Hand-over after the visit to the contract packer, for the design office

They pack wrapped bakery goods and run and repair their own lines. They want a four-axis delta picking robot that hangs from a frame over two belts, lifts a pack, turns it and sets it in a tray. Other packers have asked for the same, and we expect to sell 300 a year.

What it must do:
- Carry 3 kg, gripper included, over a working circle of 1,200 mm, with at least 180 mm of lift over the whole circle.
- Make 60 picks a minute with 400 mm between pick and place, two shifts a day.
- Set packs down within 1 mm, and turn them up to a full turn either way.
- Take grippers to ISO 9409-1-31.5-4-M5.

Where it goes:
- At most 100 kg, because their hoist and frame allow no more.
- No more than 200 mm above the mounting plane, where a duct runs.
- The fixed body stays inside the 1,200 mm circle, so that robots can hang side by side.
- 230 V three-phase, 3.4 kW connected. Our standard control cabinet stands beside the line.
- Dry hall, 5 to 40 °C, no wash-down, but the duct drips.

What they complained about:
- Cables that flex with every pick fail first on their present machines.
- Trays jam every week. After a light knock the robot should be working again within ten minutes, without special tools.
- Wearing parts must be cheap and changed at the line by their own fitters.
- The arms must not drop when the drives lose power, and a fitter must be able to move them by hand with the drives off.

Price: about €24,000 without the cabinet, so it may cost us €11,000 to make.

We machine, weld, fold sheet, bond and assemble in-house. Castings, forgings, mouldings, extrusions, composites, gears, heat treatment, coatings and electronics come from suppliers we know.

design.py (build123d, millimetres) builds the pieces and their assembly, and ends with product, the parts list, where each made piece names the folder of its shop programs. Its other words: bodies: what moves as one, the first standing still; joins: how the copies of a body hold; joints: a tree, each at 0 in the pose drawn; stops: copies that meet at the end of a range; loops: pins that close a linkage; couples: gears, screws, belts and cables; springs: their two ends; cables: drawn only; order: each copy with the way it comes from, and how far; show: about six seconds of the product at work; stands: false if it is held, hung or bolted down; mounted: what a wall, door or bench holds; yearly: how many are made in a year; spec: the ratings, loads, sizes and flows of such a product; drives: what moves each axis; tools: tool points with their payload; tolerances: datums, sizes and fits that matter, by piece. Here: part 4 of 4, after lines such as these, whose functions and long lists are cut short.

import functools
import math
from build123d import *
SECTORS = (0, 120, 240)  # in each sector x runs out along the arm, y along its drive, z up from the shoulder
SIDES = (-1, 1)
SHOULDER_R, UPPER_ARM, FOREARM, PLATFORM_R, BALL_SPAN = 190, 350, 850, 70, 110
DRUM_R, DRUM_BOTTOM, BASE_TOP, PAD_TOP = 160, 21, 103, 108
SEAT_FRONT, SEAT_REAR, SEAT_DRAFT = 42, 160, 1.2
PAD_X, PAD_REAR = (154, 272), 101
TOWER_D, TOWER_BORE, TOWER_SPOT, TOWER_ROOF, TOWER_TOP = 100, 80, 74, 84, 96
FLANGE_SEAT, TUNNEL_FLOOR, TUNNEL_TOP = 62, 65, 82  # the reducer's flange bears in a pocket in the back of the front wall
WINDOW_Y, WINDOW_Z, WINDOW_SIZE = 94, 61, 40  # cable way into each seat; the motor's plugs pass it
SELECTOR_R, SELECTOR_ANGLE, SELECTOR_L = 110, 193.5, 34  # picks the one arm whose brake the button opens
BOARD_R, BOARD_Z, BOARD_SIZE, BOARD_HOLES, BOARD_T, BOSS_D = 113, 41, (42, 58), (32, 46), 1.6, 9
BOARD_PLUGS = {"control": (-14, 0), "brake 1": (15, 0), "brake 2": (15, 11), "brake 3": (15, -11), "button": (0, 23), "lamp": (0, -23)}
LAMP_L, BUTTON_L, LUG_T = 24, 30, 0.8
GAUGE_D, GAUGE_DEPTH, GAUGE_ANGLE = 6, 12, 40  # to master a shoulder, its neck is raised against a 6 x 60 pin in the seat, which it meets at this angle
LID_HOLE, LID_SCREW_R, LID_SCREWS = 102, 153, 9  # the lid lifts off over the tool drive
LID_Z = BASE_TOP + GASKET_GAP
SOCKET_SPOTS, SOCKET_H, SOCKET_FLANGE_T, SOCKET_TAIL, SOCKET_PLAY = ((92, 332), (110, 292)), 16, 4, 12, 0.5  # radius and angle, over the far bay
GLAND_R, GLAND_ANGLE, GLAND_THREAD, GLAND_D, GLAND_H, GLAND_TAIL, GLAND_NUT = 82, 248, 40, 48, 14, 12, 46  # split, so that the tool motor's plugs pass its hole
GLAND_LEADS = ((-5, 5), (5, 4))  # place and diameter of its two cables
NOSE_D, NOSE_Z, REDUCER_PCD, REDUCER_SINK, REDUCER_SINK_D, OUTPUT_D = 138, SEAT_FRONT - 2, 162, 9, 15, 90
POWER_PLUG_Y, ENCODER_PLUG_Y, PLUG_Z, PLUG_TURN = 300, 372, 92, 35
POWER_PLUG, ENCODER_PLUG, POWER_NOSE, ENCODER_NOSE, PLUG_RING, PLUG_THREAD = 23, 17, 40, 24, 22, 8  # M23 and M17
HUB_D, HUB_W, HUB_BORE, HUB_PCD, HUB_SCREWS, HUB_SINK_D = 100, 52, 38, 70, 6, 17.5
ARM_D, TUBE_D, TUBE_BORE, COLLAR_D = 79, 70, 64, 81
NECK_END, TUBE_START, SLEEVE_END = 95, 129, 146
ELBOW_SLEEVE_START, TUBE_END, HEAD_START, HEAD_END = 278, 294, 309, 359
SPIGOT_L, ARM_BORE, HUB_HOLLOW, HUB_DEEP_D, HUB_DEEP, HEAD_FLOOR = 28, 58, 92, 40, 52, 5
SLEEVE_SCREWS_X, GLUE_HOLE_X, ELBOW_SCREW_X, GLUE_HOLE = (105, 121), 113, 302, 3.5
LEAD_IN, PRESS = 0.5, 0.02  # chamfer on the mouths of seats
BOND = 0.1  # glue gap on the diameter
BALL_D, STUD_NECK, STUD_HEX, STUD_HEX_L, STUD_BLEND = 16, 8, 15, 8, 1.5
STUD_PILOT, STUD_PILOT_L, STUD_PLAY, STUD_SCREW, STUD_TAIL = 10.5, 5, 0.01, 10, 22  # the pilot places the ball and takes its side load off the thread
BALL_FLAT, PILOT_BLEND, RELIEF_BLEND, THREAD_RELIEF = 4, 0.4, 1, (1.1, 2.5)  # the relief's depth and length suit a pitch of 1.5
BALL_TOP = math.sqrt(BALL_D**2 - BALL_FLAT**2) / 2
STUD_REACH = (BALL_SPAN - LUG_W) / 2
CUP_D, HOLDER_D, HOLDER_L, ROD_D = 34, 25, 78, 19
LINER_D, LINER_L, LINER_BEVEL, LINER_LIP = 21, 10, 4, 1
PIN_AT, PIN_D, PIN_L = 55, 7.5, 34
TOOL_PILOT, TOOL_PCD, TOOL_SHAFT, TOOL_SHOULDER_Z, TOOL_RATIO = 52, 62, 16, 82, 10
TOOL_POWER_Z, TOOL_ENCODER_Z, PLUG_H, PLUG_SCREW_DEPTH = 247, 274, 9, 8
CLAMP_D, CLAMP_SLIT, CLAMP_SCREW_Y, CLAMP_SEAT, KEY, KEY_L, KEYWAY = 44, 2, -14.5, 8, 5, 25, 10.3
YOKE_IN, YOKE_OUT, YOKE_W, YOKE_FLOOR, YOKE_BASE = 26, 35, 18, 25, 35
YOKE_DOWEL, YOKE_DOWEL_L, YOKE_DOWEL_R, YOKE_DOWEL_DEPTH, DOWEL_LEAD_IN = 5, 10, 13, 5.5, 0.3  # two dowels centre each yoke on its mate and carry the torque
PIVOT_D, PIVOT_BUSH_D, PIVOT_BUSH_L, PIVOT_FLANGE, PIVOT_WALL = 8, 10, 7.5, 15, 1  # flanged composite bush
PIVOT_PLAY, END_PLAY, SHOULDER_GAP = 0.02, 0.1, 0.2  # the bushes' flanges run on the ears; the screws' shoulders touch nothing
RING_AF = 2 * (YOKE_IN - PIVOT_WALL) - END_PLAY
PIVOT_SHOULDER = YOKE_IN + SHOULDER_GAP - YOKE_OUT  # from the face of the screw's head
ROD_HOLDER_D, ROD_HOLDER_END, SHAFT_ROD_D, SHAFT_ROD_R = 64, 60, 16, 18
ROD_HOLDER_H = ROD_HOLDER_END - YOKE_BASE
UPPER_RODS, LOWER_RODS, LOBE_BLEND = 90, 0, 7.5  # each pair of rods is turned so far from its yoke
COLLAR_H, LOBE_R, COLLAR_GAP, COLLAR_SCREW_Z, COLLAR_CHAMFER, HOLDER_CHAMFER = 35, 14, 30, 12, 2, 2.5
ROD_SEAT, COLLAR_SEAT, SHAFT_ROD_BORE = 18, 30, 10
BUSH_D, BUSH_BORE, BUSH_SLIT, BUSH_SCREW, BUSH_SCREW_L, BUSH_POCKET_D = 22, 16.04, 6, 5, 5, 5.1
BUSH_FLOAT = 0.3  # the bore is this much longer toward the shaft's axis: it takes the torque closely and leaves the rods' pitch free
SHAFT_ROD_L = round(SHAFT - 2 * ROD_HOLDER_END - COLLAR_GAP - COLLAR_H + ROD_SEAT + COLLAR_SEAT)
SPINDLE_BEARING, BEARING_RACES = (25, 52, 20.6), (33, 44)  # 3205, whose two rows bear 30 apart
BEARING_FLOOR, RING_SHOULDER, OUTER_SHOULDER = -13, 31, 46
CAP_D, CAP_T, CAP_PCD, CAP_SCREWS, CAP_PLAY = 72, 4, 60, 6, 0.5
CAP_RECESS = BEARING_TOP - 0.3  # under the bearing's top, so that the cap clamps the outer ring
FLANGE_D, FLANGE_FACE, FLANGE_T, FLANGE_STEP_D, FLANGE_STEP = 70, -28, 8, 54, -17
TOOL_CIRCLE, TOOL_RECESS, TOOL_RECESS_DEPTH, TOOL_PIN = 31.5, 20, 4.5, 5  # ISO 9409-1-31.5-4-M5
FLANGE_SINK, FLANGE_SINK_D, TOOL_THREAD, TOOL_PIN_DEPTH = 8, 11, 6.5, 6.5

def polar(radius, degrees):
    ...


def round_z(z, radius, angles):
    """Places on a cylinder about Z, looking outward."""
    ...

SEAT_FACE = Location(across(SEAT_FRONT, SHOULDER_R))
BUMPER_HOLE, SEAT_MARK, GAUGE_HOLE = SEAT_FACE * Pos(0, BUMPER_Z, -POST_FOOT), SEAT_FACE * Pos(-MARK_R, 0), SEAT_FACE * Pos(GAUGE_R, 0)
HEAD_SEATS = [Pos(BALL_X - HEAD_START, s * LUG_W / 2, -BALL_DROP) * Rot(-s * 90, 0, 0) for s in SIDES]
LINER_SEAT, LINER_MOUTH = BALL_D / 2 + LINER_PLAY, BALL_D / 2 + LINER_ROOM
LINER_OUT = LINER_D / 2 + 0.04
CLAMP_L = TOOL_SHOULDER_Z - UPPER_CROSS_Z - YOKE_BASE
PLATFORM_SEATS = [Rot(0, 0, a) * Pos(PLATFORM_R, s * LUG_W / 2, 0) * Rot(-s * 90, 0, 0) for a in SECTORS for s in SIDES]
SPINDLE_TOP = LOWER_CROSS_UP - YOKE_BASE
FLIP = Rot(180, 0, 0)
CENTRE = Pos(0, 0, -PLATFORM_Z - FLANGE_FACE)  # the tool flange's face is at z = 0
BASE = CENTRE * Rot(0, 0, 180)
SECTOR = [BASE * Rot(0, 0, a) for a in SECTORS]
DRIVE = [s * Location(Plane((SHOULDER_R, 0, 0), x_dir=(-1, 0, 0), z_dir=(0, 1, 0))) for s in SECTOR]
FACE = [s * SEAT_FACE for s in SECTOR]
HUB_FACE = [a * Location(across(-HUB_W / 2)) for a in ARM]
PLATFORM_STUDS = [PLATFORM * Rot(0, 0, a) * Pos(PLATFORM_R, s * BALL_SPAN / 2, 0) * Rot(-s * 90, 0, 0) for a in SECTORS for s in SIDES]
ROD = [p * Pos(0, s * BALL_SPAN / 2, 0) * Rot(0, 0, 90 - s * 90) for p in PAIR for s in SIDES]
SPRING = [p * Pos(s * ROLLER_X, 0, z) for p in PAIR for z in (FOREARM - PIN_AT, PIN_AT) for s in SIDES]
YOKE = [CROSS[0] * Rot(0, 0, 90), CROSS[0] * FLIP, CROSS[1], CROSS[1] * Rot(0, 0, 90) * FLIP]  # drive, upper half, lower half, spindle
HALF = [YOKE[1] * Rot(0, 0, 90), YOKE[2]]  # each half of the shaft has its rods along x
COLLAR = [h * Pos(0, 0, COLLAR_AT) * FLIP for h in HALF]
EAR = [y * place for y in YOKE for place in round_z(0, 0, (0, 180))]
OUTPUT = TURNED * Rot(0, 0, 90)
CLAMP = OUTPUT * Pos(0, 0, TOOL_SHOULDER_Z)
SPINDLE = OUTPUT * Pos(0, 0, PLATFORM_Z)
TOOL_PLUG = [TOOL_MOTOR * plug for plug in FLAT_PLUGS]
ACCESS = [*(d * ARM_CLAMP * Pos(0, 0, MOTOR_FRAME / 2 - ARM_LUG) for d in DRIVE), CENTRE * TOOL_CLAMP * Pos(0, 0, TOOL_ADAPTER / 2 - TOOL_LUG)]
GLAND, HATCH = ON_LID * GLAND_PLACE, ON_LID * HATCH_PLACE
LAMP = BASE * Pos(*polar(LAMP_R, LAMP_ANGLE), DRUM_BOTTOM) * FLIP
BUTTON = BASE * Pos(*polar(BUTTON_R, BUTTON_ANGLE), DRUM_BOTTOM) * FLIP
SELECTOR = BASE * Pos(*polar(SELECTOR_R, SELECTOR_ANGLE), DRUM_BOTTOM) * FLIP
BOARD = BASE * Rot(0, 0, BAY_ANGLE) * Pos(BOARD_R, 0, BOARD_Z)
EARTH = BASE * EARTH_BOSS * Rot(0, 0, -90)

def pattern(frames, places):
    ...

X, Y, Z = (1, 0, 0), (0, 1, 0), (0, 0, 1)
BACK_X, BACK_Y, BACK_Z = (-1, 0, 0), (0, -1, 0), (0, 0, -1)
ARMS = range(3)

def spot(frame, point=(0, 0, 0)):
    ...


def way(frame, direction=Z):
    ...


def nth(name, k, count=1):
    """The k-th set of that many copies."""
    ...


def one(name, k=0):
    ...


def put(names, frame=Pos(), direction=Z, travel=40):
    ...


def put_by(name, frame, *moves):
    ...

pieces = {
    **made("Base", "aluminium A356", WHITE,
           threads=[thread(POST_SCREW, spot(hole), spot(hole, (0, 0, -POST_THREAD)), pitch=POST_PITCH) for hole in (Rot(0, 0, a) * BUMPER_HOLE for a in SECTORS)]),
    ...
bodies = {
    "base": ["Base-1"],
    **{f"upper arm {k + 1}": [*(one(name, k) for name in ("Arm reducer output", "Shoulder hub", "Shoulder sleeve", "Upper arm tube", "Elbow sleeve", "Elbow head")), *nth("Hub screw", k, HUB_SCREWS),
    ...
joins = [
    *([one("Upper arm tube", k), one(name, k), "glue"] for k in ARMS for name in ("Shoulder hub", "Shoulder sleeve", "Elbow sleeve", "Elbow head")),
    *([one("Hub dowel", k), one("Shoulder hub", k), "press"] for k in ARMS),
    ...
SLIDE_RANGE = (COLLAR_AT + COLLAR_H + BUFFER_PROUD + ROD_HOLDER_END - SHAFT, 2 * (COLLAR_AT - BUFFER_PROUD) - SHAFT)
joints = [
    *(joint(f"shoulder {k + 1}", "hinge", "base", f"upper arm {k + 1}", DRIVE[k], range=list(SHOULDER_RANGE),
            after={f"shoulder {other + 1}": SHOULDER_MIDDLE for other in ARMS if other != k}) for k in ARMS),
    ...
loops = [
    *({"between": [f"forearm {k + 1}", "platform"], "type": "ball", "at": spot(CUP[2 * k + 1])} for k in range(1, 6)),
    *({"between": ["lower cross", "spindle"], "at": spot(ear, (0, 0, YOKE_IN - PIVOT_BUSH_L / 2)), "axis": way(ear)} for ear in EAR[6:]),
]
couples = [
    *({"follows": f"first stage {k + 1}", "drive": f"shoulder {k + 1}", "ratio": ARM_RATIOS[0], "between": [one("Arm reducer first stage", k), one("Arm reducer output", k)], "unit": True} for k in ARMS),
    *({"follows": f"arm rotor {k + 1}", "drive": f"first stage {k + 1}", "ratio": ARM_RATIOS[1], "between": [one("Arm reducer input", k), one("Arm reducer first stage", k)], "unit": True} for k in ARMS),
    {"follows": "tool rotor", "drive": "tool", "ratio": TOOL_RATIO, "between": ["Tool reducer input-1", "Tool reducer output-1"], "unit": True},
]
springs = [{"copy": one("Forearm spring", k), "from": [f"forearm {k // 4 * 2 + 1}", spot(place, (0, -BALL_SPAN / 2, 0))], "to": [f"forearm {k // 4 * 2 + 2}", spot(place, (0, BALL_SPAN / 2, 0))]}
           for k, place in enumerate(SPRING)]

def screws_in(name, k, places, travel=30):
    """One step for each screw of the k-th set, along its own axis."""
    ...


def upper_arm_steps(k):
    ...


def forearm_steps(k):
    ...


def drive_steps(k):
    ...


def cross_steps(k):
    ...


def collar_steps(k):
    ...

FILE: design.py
def yoke_steps(k, travel=40):
    return [{"group": f"yoke {k + 1}", "steps": [{"put": [one("Yoke", k)]}, put(nth("Yoke dowel", k, 2), YOKE[k], Z, 15)]},
            put(f"@yoke {k + 1}", YOKE[k], BACK_Z, travel), put(one("Yoke screw with thread lock", k), YOKE[k], BACK_Z, 60)]


def pivot_steps(k):
    return screws_in("Pivot screw", k, EAR[2 * k:2 * k + 2], 20)


order = [
    {"put": ["Base-1"]},
    put(["Status lamp-1", "Status lamp lens-1"], LAMP),
    put("Status lamp nut-1", travel=90),
    put(["Brake release switch-1", "Brake release button-1"], BUTTON),
    put("Arm selector-1", SELECTOR),
    put(nth("Brake release nut", 0, 2), travel=90),
    put("Release plate-1", direction=BACK_Z),
    put("Brake board-1", travel=80),
    put(nth("Board screw", 0, 4), travel=80),
    put("Earth lug-1", travel=60),
    put("Earth lock washer-1", travel=60),
    put("Earth screw-1", travel=60),
    *(step for k in ARMS for step in (
        {"group": f"arm drive {k + 1}", "steps": drive_steps(k)},
        put(f"@arm drive {k + 1}", DRIVE[k], Z, 170),
        put(nth("Reducer screw", k, 4), FACE[k]),
        put([one("Power plug", k), one("Encoder plug", k)]),
        put(one("Bumper post", k), FACE[k]),
        put(one("Bumper", k), FACE[k]))),
    put("Lid gasket-1"),
    {"group": "lid", "steps": [
        {"put": ["Lid-1"]},
        put(nth("Hatch nut", 0, 4), direction=BACK_Z),
        put("Grommet-1"),
        put("Cable gland-1"),
        put("Cable gland nut-1", direction=BACK_Z),
        put(["Power socket-1", "Signal socket-1"], direction=BACK_Z),
        put(nth("Socket screw", 0, 8))]},
    put("@lid"),
    put(nth("Lid screw", 0, LID_SCREWS)),
    {"group": "tool drive", "steps": [
        {"put": ["Tool reducer housing-1", "Tool reducer bearing-1", "Tool reducer output-1", "Tool reducer input-1"]},
        put([f"Tool motor {part}-1" for part in ("housing", "stator", "rotor", "encoder")]),
        put(nth("Tool motor screw", 0, 4), travel=130),
        put("Tool clamp screw-1", ACCESS[3], Z, 60),
        put("Access plug-4", ACCESS[3]),
        put("Key-1", OUTPUT, Y, 20),
        put("Clamp hub-1", direction=BACK_Z, travel=50),
        put("Clamp screw-1", CLAMP, X)]},
    put("@tool drive", travel=80),
    put(nth("Tool reducer screw", 0, 4), direction=BACK_Z, travel=90),
    put(["Tool power plug-1", "Tool encoder plug-1"], TOOL_PLUG[0]),
    put(nth("Plug screw", 0, 6), TOOL_PLUG[0]),
    *yoke_steps(0),
    *(step for k in ARMS for step in (
        {"group": f"upper arm {k + 1}", "steps": upper_arm_steps(k)},
        put_by(f"@upper arm {k + 1}", SECTOR[k], (0, -20, 0), (180, 0, 0)),
        put(nth("Hub screw", k, HUB_SCREWS), HUB_FACE[k], Z, 70))),
    {"group": "shaft", "steps": [
        {"put": ["Upper rod holder-1"]},
        put(nth("Shaft rod", 0, 2), HALF[0]),
        {"group": "upper collar", "steps": collar_steps(1)},
        put("@upper collar", HALF[0], Z, SHAFT_ROD_L),
        {"group": "lower collar", "steps": collar_steps(0)},
        put("@lower collar", HALF[0]),
        put(nth("Shaft rod", 1, 2), HALF[0], Z, SHAFT_ROD_L),
        put("Lower rod holder-1", HALF[0]),
        *(step for k in range(2) for step in screws_in("Collar set screw", k, pattern([COLLAR[k]], round_z(0, 0, (0, 180))))),
        *(step for k in range(2) for step in (
            *yoke_steps(k + 1),
            {"group": f"cross {k + 1}", "steps": cross_steps(k)},
            put(f"@cross {k + 1}", YOKE[k + 1], BACK_Z),
            *pivot_steps(k + 1)))]},
    put("@shaft", direction=BACK_Z),
    *pivot_steps(0),
    {"group": "platform", "steps": [
        {"put": ["Platform-1"]},
        put(["Spindle bearing outer ring-1", "Spindle bearing inner ring-1"]),
        put("Bearing cap-1"),
        put(nth("Cap screw", 0, CAP_SCREWS)),
        {"group": "spindle", "steps": [{"put": ["Spindle-1"]}, put(nth("Drive pin", 0, 2), direction=BACK_Z)]},
        put("@spindle"),
        put("Tool flange-1", direction=BACK_Z),
        put("Flange screw with thread lock-1", direction=BACK_Z),
        *yoke_steps(3),
        *screws_in("Ball stud", 1, PLATFORM_STUDS)]},
    put("@platform", direction=BACK_Z),
    *pivot_steps(3),
    *(step for k in range(6) for step in ({"group": f"forearm {k + 1}", "steps": forearm_steps(k)}, put(f"@forearm {k + 1}", ROD[k], Y, 12))),
    *(put(one("Forearm spring", k), place, Z, 15) for k, place in enumerate(SPRING)),
    put("Hatch gasket-1"),
    put("Hatch-1"),
    put(nth("Hatch screw", 0, 4)),
    *(step for k in ARMS for step in (
        put(one("Cover sill", k), travel=20),
        put(one("Drive cover", k), SECTOR[k], Y, 260),
        put(nth("Cover screw", k, 3)[:2], SECTOR[k], Y, 20),
        put(nth("Cover screw", k, 3)[2], direction=BACK_Z))),
]


def lead(d, finish, *runs):
    """A cable through runs of (frame, (point, direction), ...)."""
    return {"d": d, "finish": finish, "through": [["base", spot(frame, point), way(frame, Vector(direction).normalized())] for frame, *stations in runs for point, direction in stations]}


def round_tower(radius, z, *angles, turn=-1):
    """A run round the tool reducer's tower, clockwise unless turn is 1."""
    return BASE, *(((*polar(radius, a), z), (*polar(turn, a + 90), 0)) for a in angles)


def from_board(plug):
    return BOARD, ((*BOARD_PLUGS[plug], BOARD_T), Z), ((*BOARD_PLUGS[plug], BOARD_T + 8), Z)


def to_board(plug):
    return BOARD, ((*BOARD_PLUGS[plug], BOARD_T + 8), BACK_Z), ((*BOARD_PLUGS[plug], BOARD_T), BACK_Z)


def through_gland(k):
    y = GLAND_LEADS[k][0]
    return GLAND, ((0, y, -GLAND_TAIL), Z), ((0, y, GLAND_H), Z)


TAILS = LID_Z - SOCKET_TAIL
PLUG_END, TURNED_PLUG = POWER_PLUG_Y - POWER_NOSE, (*polar(1, 90 + PLUG_TURN), 0)
POWER_WAY = (((100, WINDOW_Y, WINDOW_Z), X), ((116, WINDOW_Y, WINDOW_Z), X), ((143, 120, WINDOW_Z + 2), (0.25, 1, 0.08)), ((165, 180, 76), (0.4, 1, 0.2)), ((SHOULDER_R + 2.5, PLUG_END, PLUG_Z), Y))
BRAKE_WAY = (((100, WINDOW_Y + 9, WINDOW_Z), X), ((116, WINDOW_Y + 9, WINDOW_Z), X), ((134, 122, WINDOW_Z + 2), (0.25, 1, 0.08)), ((157, 183, 76), (0.4, 1, 0.2)), ((SHOULDER_R - 4, PLUG_END, PLUG_Z), Y))
ENCODER_WAY = (((100, WINDOW_Y - 9, WINDOW_Z), X), ((116, WINDOW_Y - 9, WINDOW_Z), X), ((152, 116, WINDOW_Z + 2), (0.4, 1, 0.08)), ((182, 175, 75), (0.5, 1, 0.1)), ((220, 300, 90), Y),
               ((SHOULDER_R - ENCODER_NOSE * TURNED_PLUG[0], ENCODER_PLUG_Y - ENCODER_NOSE * TURNED_PLUG[1], PLUG_Z), TURNED_PLUG))
ORANGE, GREEN, GREY = "#e8701a plastic", "#2f8f3f plastic", "grey plastic"

# The controller, four servo drives, stop circuit and supplies stand in a cabinet of their own; its leads end at the two sockets on the lid
# The controller caps what the four drives together draw from the mains at 3.1 kW
# 230 V three-phase from drives 1 to 3, 5.4 A rated and 16 A peak each: power socket, 4 x 1 mm2 cable, power plug, arm motor.
# 230 V three-phase from drive 4, 2.8 A rated and 8.4 A peak: power socket, 4 x 0.5 mm2 cable, gland, flat plug, tool motor.
# 5 V and serial data from each drive's encoder input, 0.2 A each: signal socket, shielded pairs, encoder plug, absolute encoder.
#   Each motor's thermal protector is wired to its encoder, which reports it on the same pair.
# 24 V from the cabinet's 10 A supply, 2.4 A: power socket, control cable, brake board. Its 4 A fuse feeds the three brakes, 0.8 A each,
#   through the cabinet's brake relay, or one at a time through the release button and the arm selector; the status lamp, 20 mA, lies behind the same fuse.
#   The button's lead has four wires: the feed, and one back from the selector for each brake.
#   Each kind of lead has a plug that fits no other header: control JST VH, brakes JST XH, button Micro-Fit, lamp JST PH. The relay switches the three brakes as one,
#   through a diode to each, so that the button's current reaches the chosen brake alone.
# Protective earth: power socket, 1.5 mm2 wire, earth screw in the base. Each motor has the fourth core of its cable, on a pole of its own;
#   the lid has the power socket's earthed shell and its screws in bare countersinks, and the hatch its screws on bare seats.
# The power socket has 21 of its 26 poles in use (12 phases, 5 earths, 4 control cores), the signal socket 17 of 19 (4 x 4 and the shields).
# The stop button is on the cabinet, stop category 1: the drives brake at peak torque, then lose their torque and the brake relay drops.
#   The board's suppressors let the coils rise to 35 V, so that the brakes close in their data sheet's time, in a power cut too;
#   until they have, each drive's dynamic brake shorts its motor's windings.
# The harness is made on a bench with all its plugs and laid in before the lid; the sockets are screwed under the raised lid, and stay behind when it is taken off.
# Each cable is drawn up to the back of its socket or plug, without its cores, its contacts and its 80 mm of slack
cables = [
    lead(7, ORANGE, (SECTOR[0], ((79, -33, TAILS), BACK_Z), ((77, -8, 68), Y), ((74, 68, 67), Y), *POWER_WAY)),
    lead(7, ORANGE, (SECTOR[0], ((74, -51, TAILS), BACK_Z)), round_tower(70, 64, 300, 270, 240, 210), (SECTOR[1], ((70, WINDOW_Y, WINDOW_Z), X), *POWER_WAY)),
    lead(7, ORANGE, (SECTOR[2], ((3, 99, TAILS), BACK_Z), ((35, WINDOW_Y, WINDOW_Z + 2), X), *POWER_WAY)),
    lead(5, GREEN, (SECTOR[2], ((61, 90, TAILS), BACK_Z), ((43, 104, 74), (-0.8, 0.6, 0))), (SECTOR[0], ((93, -55, 66), Y), ((86, 0, 64), Y), ((84, 68, 64), Y), *ENCODER_WAY)),
    lead(5, GREEN, (SECTOR[2], ((64, 80, TAILS), BACK_Z), ((69, 56, 68), (0.45, -0.89, 0))), round_tower(84, 68, 240, 210), (SECTOR[1], ((45, WINDOW_Y - 10, 73), X), *ENCODER_WAY)),
    lead(5, GREEN, (SECTOR[2], ((73, 88, TAILS), BACK_Z), *ENCODER_WAY)),
    lead(4, GREY, from_board("brake 1"), (SECTOR[0], ((84, WINDOW_Y + 11, WINDOW_Z + 3), X), *BRAKE_WAY[1:])),
    lead(4, GREY, from_board("brake 2"), (SECTOR[1], ((68, -85, 66), Y), ((62, 0, 55), Y), ((60, 65, 54), Y), ((66, 92, 53), (0.6, 0.8, 0)), *BRAKE_WAY)),
    lead(4, GREY, from_board("brake 3"), (SECTOR[0], ((69, 81, 66), (-0.5, -1, 0))), round_tower(60, 58, 10, 340), (SECTOR[2], ((45, 85, 54), (1, 0.7, 0)), ((72, 101, 54), (1, 0.2, 0.1)), *BRAKE_WAY)),
    lead(5, GREY, (SECTOR[0], ((70, -37, TAILS), BACK_Z), ((66, -18, 74), Y), ((60, 40, 76), (-0.2, 1, 0)), ((52, 68, 70), (-0.2, 1, -0.3))), to_board("control")),
    lead(3, "white plastic", (LAMP, ((0, 0, -LAMP_L), BACK_Z)), round_tower(114, 57, 316, turn=1), (SECTOR[0], ((91, -30, 55), Y), ((91, 50, 56), Y), ((86, 72, 59), (-0.5, 1, 0))), to_board("lamp")),
    lead(3, "blue plastic", (BUTTON, ((0, 0, -BUTTON_L), BACK_Z)), round_tower(112, 76, 168), (SECTOR[1], ((90, 30, 74), (0, -1, -0.2)), ((90, -50, 61), BACK_Y), ((79, -77, 61), (-0.5, -1, 0))), to_board("button")),
    lead(2.5, "blue plastic", (BUTTON, ((2, 5, -BUTTON_L), BACK_Z)), (BASE, ((-110.5, -17.8, 68), (0.4, -0.92, 0))), (SELECTOR, ((2, 5, -SELECTOR_L), Z))),
    lead(3.5, "#9db82a plastic", (SECTOR[0], ((89, -42, TAILS), BACK_Z), ((84, -44, 72), (-0.5, 0, -1))), (EARTH, ((17, 0, 2), BACK_X))),
    lead(5, "black rubber", (SECTOR[0], ((78, -42, TAILS), BACK_Z)), round_tower(66, 74, 300, 270), through_gland(0),
         (CENTRE, ((28, 56, TOOL_POWER_Z - 24), Z), ((33, 38, TOOL_POWER_Z), (0.4, -1, 0)), ((37, 18, TOOL_POWER_Z), BACK_Y), ((37, -23, TOOL_POWER_Z), BACK_Y), ((21, -39, TOOL_POWER_Z), BACK_X), ((18, -39, TOOL_POWER_Z), BACK_X))),
    lead(4, "black rubber", (SECTOR[2], ((71, 80, TAILS), BACK_Z), ((76, 63, 77), (0.2, -1, 0)), ((80, 34, 77), BACK_Y)), through_gland(1),
         (CENTRE, ((20, 60, TOOL_POWER_Z), Z), ((29, 40, TOOL_ENCODER_Z), (0.6, -1, 0)), ((37, 18, TOOL_ENCODER_Z), BACK_Y), ((37, -24, TOOL_ENCODER_Z), BACK_Y), ((21.5, -39, TOOL_ENCODER_Z), BACK_X), ((14.5, -39, TOOL_ENCODER_Z), BACK_X))),
]


def fit(at, d, size, **more):
    return {"at": [round(v, 3) for v in at], "d": d, "size": size, **more}


def face_at(at, place):
    return {"at": [round(v, 3) for v in at], "place": place}


def drawing(*features, datums=()):
    return {"general": "ISO 2768-mK", **({"datums": [[round(v, 3) for v in point] for point in datums]} if datums else {}), "features": list(features)}


def seat_fits(turn):
    return [fit(spot(turn * SEAT_FACE, (0, 0, -10)), NOSE_D, "H8", position=0.1), face_at(spot(turn * SEAT_FACE, (*polar(NOSE_D / 2 + 4, 45), SEAT_FRONT - FLANGE_SEAT)), 0.05),
            fit(spot(turn * GAUGE_HOLE, (0, 0, -GAUGE_DEPTH / 2)), GAUGE_D, "H7", position=0.1)]


def stud_seat_fits(seats):
    """The faces set the span of the balls, and the pilots' bores their place along the forearms."""
    return [feature for seat in seats for feature in (face_at(spot(seat, (0, STUD_HEX / 2 - 0.5, 0)), 0.02), fit(spot(seat, (0, 0, -STUD_PILOT_L / 2)), STUD_PILOT, "H7", position=0.04))]


def spigot_fits(spigot_x, seat_x):
    return [fit((spigot_x, 0, 0), TUBE_BORE - BOND, "h8"), fit((seat_x, 0, 0), TUBE_D - BOND / 2, "h8")]


def yoke_dowel_fits(face, size=PRESS):
    return [fit(spot(face, (s * YOKE_DOWEL_R, 0, -YOKE_DOWEL_DEPTH / 2)), YOKE_DOWEL + size, "H7", position=0.02) for s in SIDES]


def rod_seat_fits(angle=0):
    return [fit((*polar(s * SHAFT_ROD_R, angle), -ROD_SEAT / 2), SHAFT_ROD_D + BOND, "H8", position=0.03) for s in SIDES]


def rod_holder_drawing(rod_angle):
    return drawing(*rod_seat_fits(rod_angle), *yoke_dowel_fits(Pos(0, 0, -ROD_HOLDER_H) * FLIP), datums=[(0, YOKE_W / 3, -ROD_HOLDER_H), (ROD_HOLDER_D / 2, 0, -ROD_HOLDER_H / 4)])


LINER_LIMITS = [-0.07, 0.07]  # as moulded; its skin and its seat shrink alike, so the pressed seat stays clear of the ball
SLEEVE_DRAWING = drawing(fit((SLEEVE_END - TUBE_START, 0, 0), TUBE_D + BOND, "H8"))
tolerances = {
    "Base": drawing(fit((0, 0, TOWER_TOP - 5), TOOL_PILOT, "H7"), *(feature for a in SECTORS for feature in seat_fits(Rot(0, 0, a))),
                    datums=[(sum(PAD_X) / 2, SEAT_FRONT + 10, PAD_TOP), (TOOL_PILOT / 2, 0, TOWER_TOP - 5)]),
    "Shoulder hub": drawing(fit((0, HUB_W / 2 - 5, 0), HUB_BORE, "H7"), face_at((TUBE_START, 0, (TUBE_D + TUBE_BORE) / 4), 0.05), *spigot_fits(TUBE_START + SPIGOT_L / 2, GLUE_HOLE_X),
                            datums=[(-HUB_D / 2 + 5, HUB_W / 2, 0), (HUB_BORE / 2, HUB_W / 2 - 5, 0)]),
    "Shoulder sleeve": SLEEVE_DRAWING,
    "Elbow sleeve": SLEEVE_DRAWING,
    "Elbow head": drawing(*stud_seat_fits(HEAD_SEATS), *spigot_fits(TUBE_END - SPIGOT_L / 2 - HEAD_START, ELBOW_SCREW_X - HEAD_START), face_at((TUBE_END - HEAD_START, 0, (TUBE_D + TUBE_BORE) / 4), 0.05),
                          datums=[spot(HEAD_SEATS[0], (0, STUD_HEX / 2 - 0.5, 0)), spot(HEAD_SEATS[0], (STUD_PILOT / 2, 0, -STUD_PILOT_L / 2))]),
    # The ball is ground to 16 h7 on the pilot and the seat, with its centre within 0.02 of its place
    "Ball stud": drawing(fit((0, 0, -STUD_REACH - STUD_PILOT_L / 2), STUD_PILOT - STUD_PLAY, "js7"), face_at((BALL_FLAT / 4, 0, BALL_TOP), 0.02),
                         datums=[(STUD_HEX / 2 - 0.5, 0, -STUD_REACH), ((STUD_PILOT - STUD_PLAY) / 2, 0, -STUD_REACH - STUD_PILOT_L / 2)]),
    "Cup holder": drawing(fit((HOLDER_D / 2 - 1.5, 0, PIN_AT), PIN_D, "H7", position=0.08), fit((0, LINER_L - 3, 0), LINER_D, "H7"), fit((0, 0, HOLDER_L - 10), ROD_D + BOND, "H8"),
                          datums=[(0, 0, -CUP_D / 2 + 3), (LINER_D / 2, LINER_L - 3, 0)]),
    "Cup liner": drawing(fit((0, 0, LINER_L / 2), 2 * LINER_OUT, LINER_LIMITS), fit((0, 0, -LINER_LIP / 3), 2 * LINER_MOUTH, LINER_LIMITS)),
    "Clamp hub": drawing(fit((0, 0, -CLAMP_L / 2), TOOL_SHAFT, "H7"), *yoke_dowel_fits(Pos(0, 0, -CLAMP_L) * FLIP), datums=[(0, CLAMP_D / 3, -CLAMP_L), (TOOL_SHAFT / 2, 0, -CLAMP_L / 2)]),
    "Yoke": drawing(face_at((-YOKE_IN, 0, YOKE_W / 2), 0.02), *yoke_dowel_fits(Pos(0, 0, YOKE_BASE), -PRESS), datums=[(YOKE_IN, 0, YOKE_W / 2)]),
    "Cross ring": drawing(*(fit(spot(place, (0, 0, -4)), PIVOT_BUSH_D, "H7") for place in round_z(0, RING_AF / 2, (0, 90, 180, 270))),
                          *(face_at(spot(place, (0, PIVOT_FLANGE / 2, 0)), 0.02) for place in round_z(0, RING_AF / 2, (0, 90, 180, 270)))),
    "Pivot screw": drawing(fit((0, 0, PIVOT_SHOULDER - 4), PIVOT_D - PIVOT_PLAY, "js7", ra=0.4)),
    "Upper rod holder": rod_holder_drawing(UPPER_RODS),
    "Lower rod holder": rod_holder_drawing(LOWER_RODS),
    "Slide collar": drawing(*(fit((0, s * SHAFT_ROD_R, -COLLAR_H / 4), BUSH_D, "H7", position=0.03) for s in SIDES), *rod_seat_fits()),
    "Slide bush": drawing(fit((0, BUSH_D / 2, -COLLAR_H / 4), BUSH_D, "js8"), fit((BUSH_FLOAT / 2, 0, -COLLAR_H / 4), BUSH_BORE, "H8")),
    "Platform": drawing(fit((0, 0, 0), SPINDLE_BEARING[1], "H7"), face_at(((SPINDLE_BEARING[1] + OUTER_SHOULDER) / 4, 0, BEARING_FLOOR), 0.05), *stud_seat_fits(PLATFORM_SEATS),
                        datums=[(0, CAP_PCD / 2, CAP_RECESS), (SPINDLE_BEARING[1] / 2, 0, 0)]),
    "Spindle": drawing(fit((SPINDLE_BEARING[0] / 2, 0, 0), SPINDLE_BEARING[0], "js6"), *yoke_dowel_fits(Pos(0, 0, SPINDLE_TOP))),
    "Tool flange": drawing(fit((0, 0, FLANGE_FACE + 2), TOOL_RECESS, "H7"), fit((0, -TOOL_CIRCLE / 2, FLANGE_FACE + TOOL_PIN_DEPTH / 2), TOOL_PIN, "H7")),
}


def pose(shoulders, tool, seconds):
    return {"move": {**{f"shoulder {k + 1}": angle for k, angle in enumerate(shoulders)}, "tool": tool}, "seconds": seconds}


product = {
    "name": "Four-axis delta picking robot",
    "yearly": 300,
    "pieces": pieces,
    "bodies": bodies,
    "joins": joins,
    "joints": joints,
    "loops": loops,
    "couples": couples,
    "springs": springs,
    "stops": [{"joint": "shaft slide", "at": SLIDE_RANGE[0], "between": ["Shaft buffer-2", "Lower rod holder-1"]}, {"joint": "shaft slide", "at": SLIDE_RANGE[1], "between": ["Shaft buffer-1", "Shaft buffer-3"]}],
    # Torques are the motors' through the reducers at 95%. A shoulder gives its rated torque up to 390 degrees a second.
    # Drawn out, the shaft's four rods have 260 N m a radian: the flange lags 2.6 degrees under the rated torque, and nothing at rest.
    "drives": [*({"joint": f"shoulder {k + 1}", "by": [one("Arm motor stator", k), one("Arm motor rotor", k)], "rated": 140, "peak": 420, "speed": 580, "brake": True} for k in ARMS),
               {"joint": "tool", "by": ["Tool motor stator-1", "Tool motor rotor-1"], "rated": 12, "peak": 36, "speed": 1800}],
    "tools": [{"on": "Tool flange-1", "at": spot(SPINDLE, (0, 0, FLANGE_FACE)), "payload_kg": 3}],
    "tolerances": tolerances,
    "cables": cables,
    "order": order,
    "show": [{"light": True, "seconds": 0.3}, pose((0, 50, 50), 0, 0.9), pose((14, 62, 62), 0, 0.5), pose((0, 50, 50), 0, 0.5), pose((62, 12, 12), 180, 1.2), pose((75, 26, 26), 180, 0.5),
             pose((62, 12, 12), 180, 0.5), pose((30, 5, 60), -180, 1), pose((0, 0, 0), 0, 1)],
    "stands": False,
    "mounted": ["Base-1"],
    "spec": {"grams": 85350,
             "volts": 230, "watts": 3400, "mates": [["Tool flange-1", "PCD 31.5"]]},
}
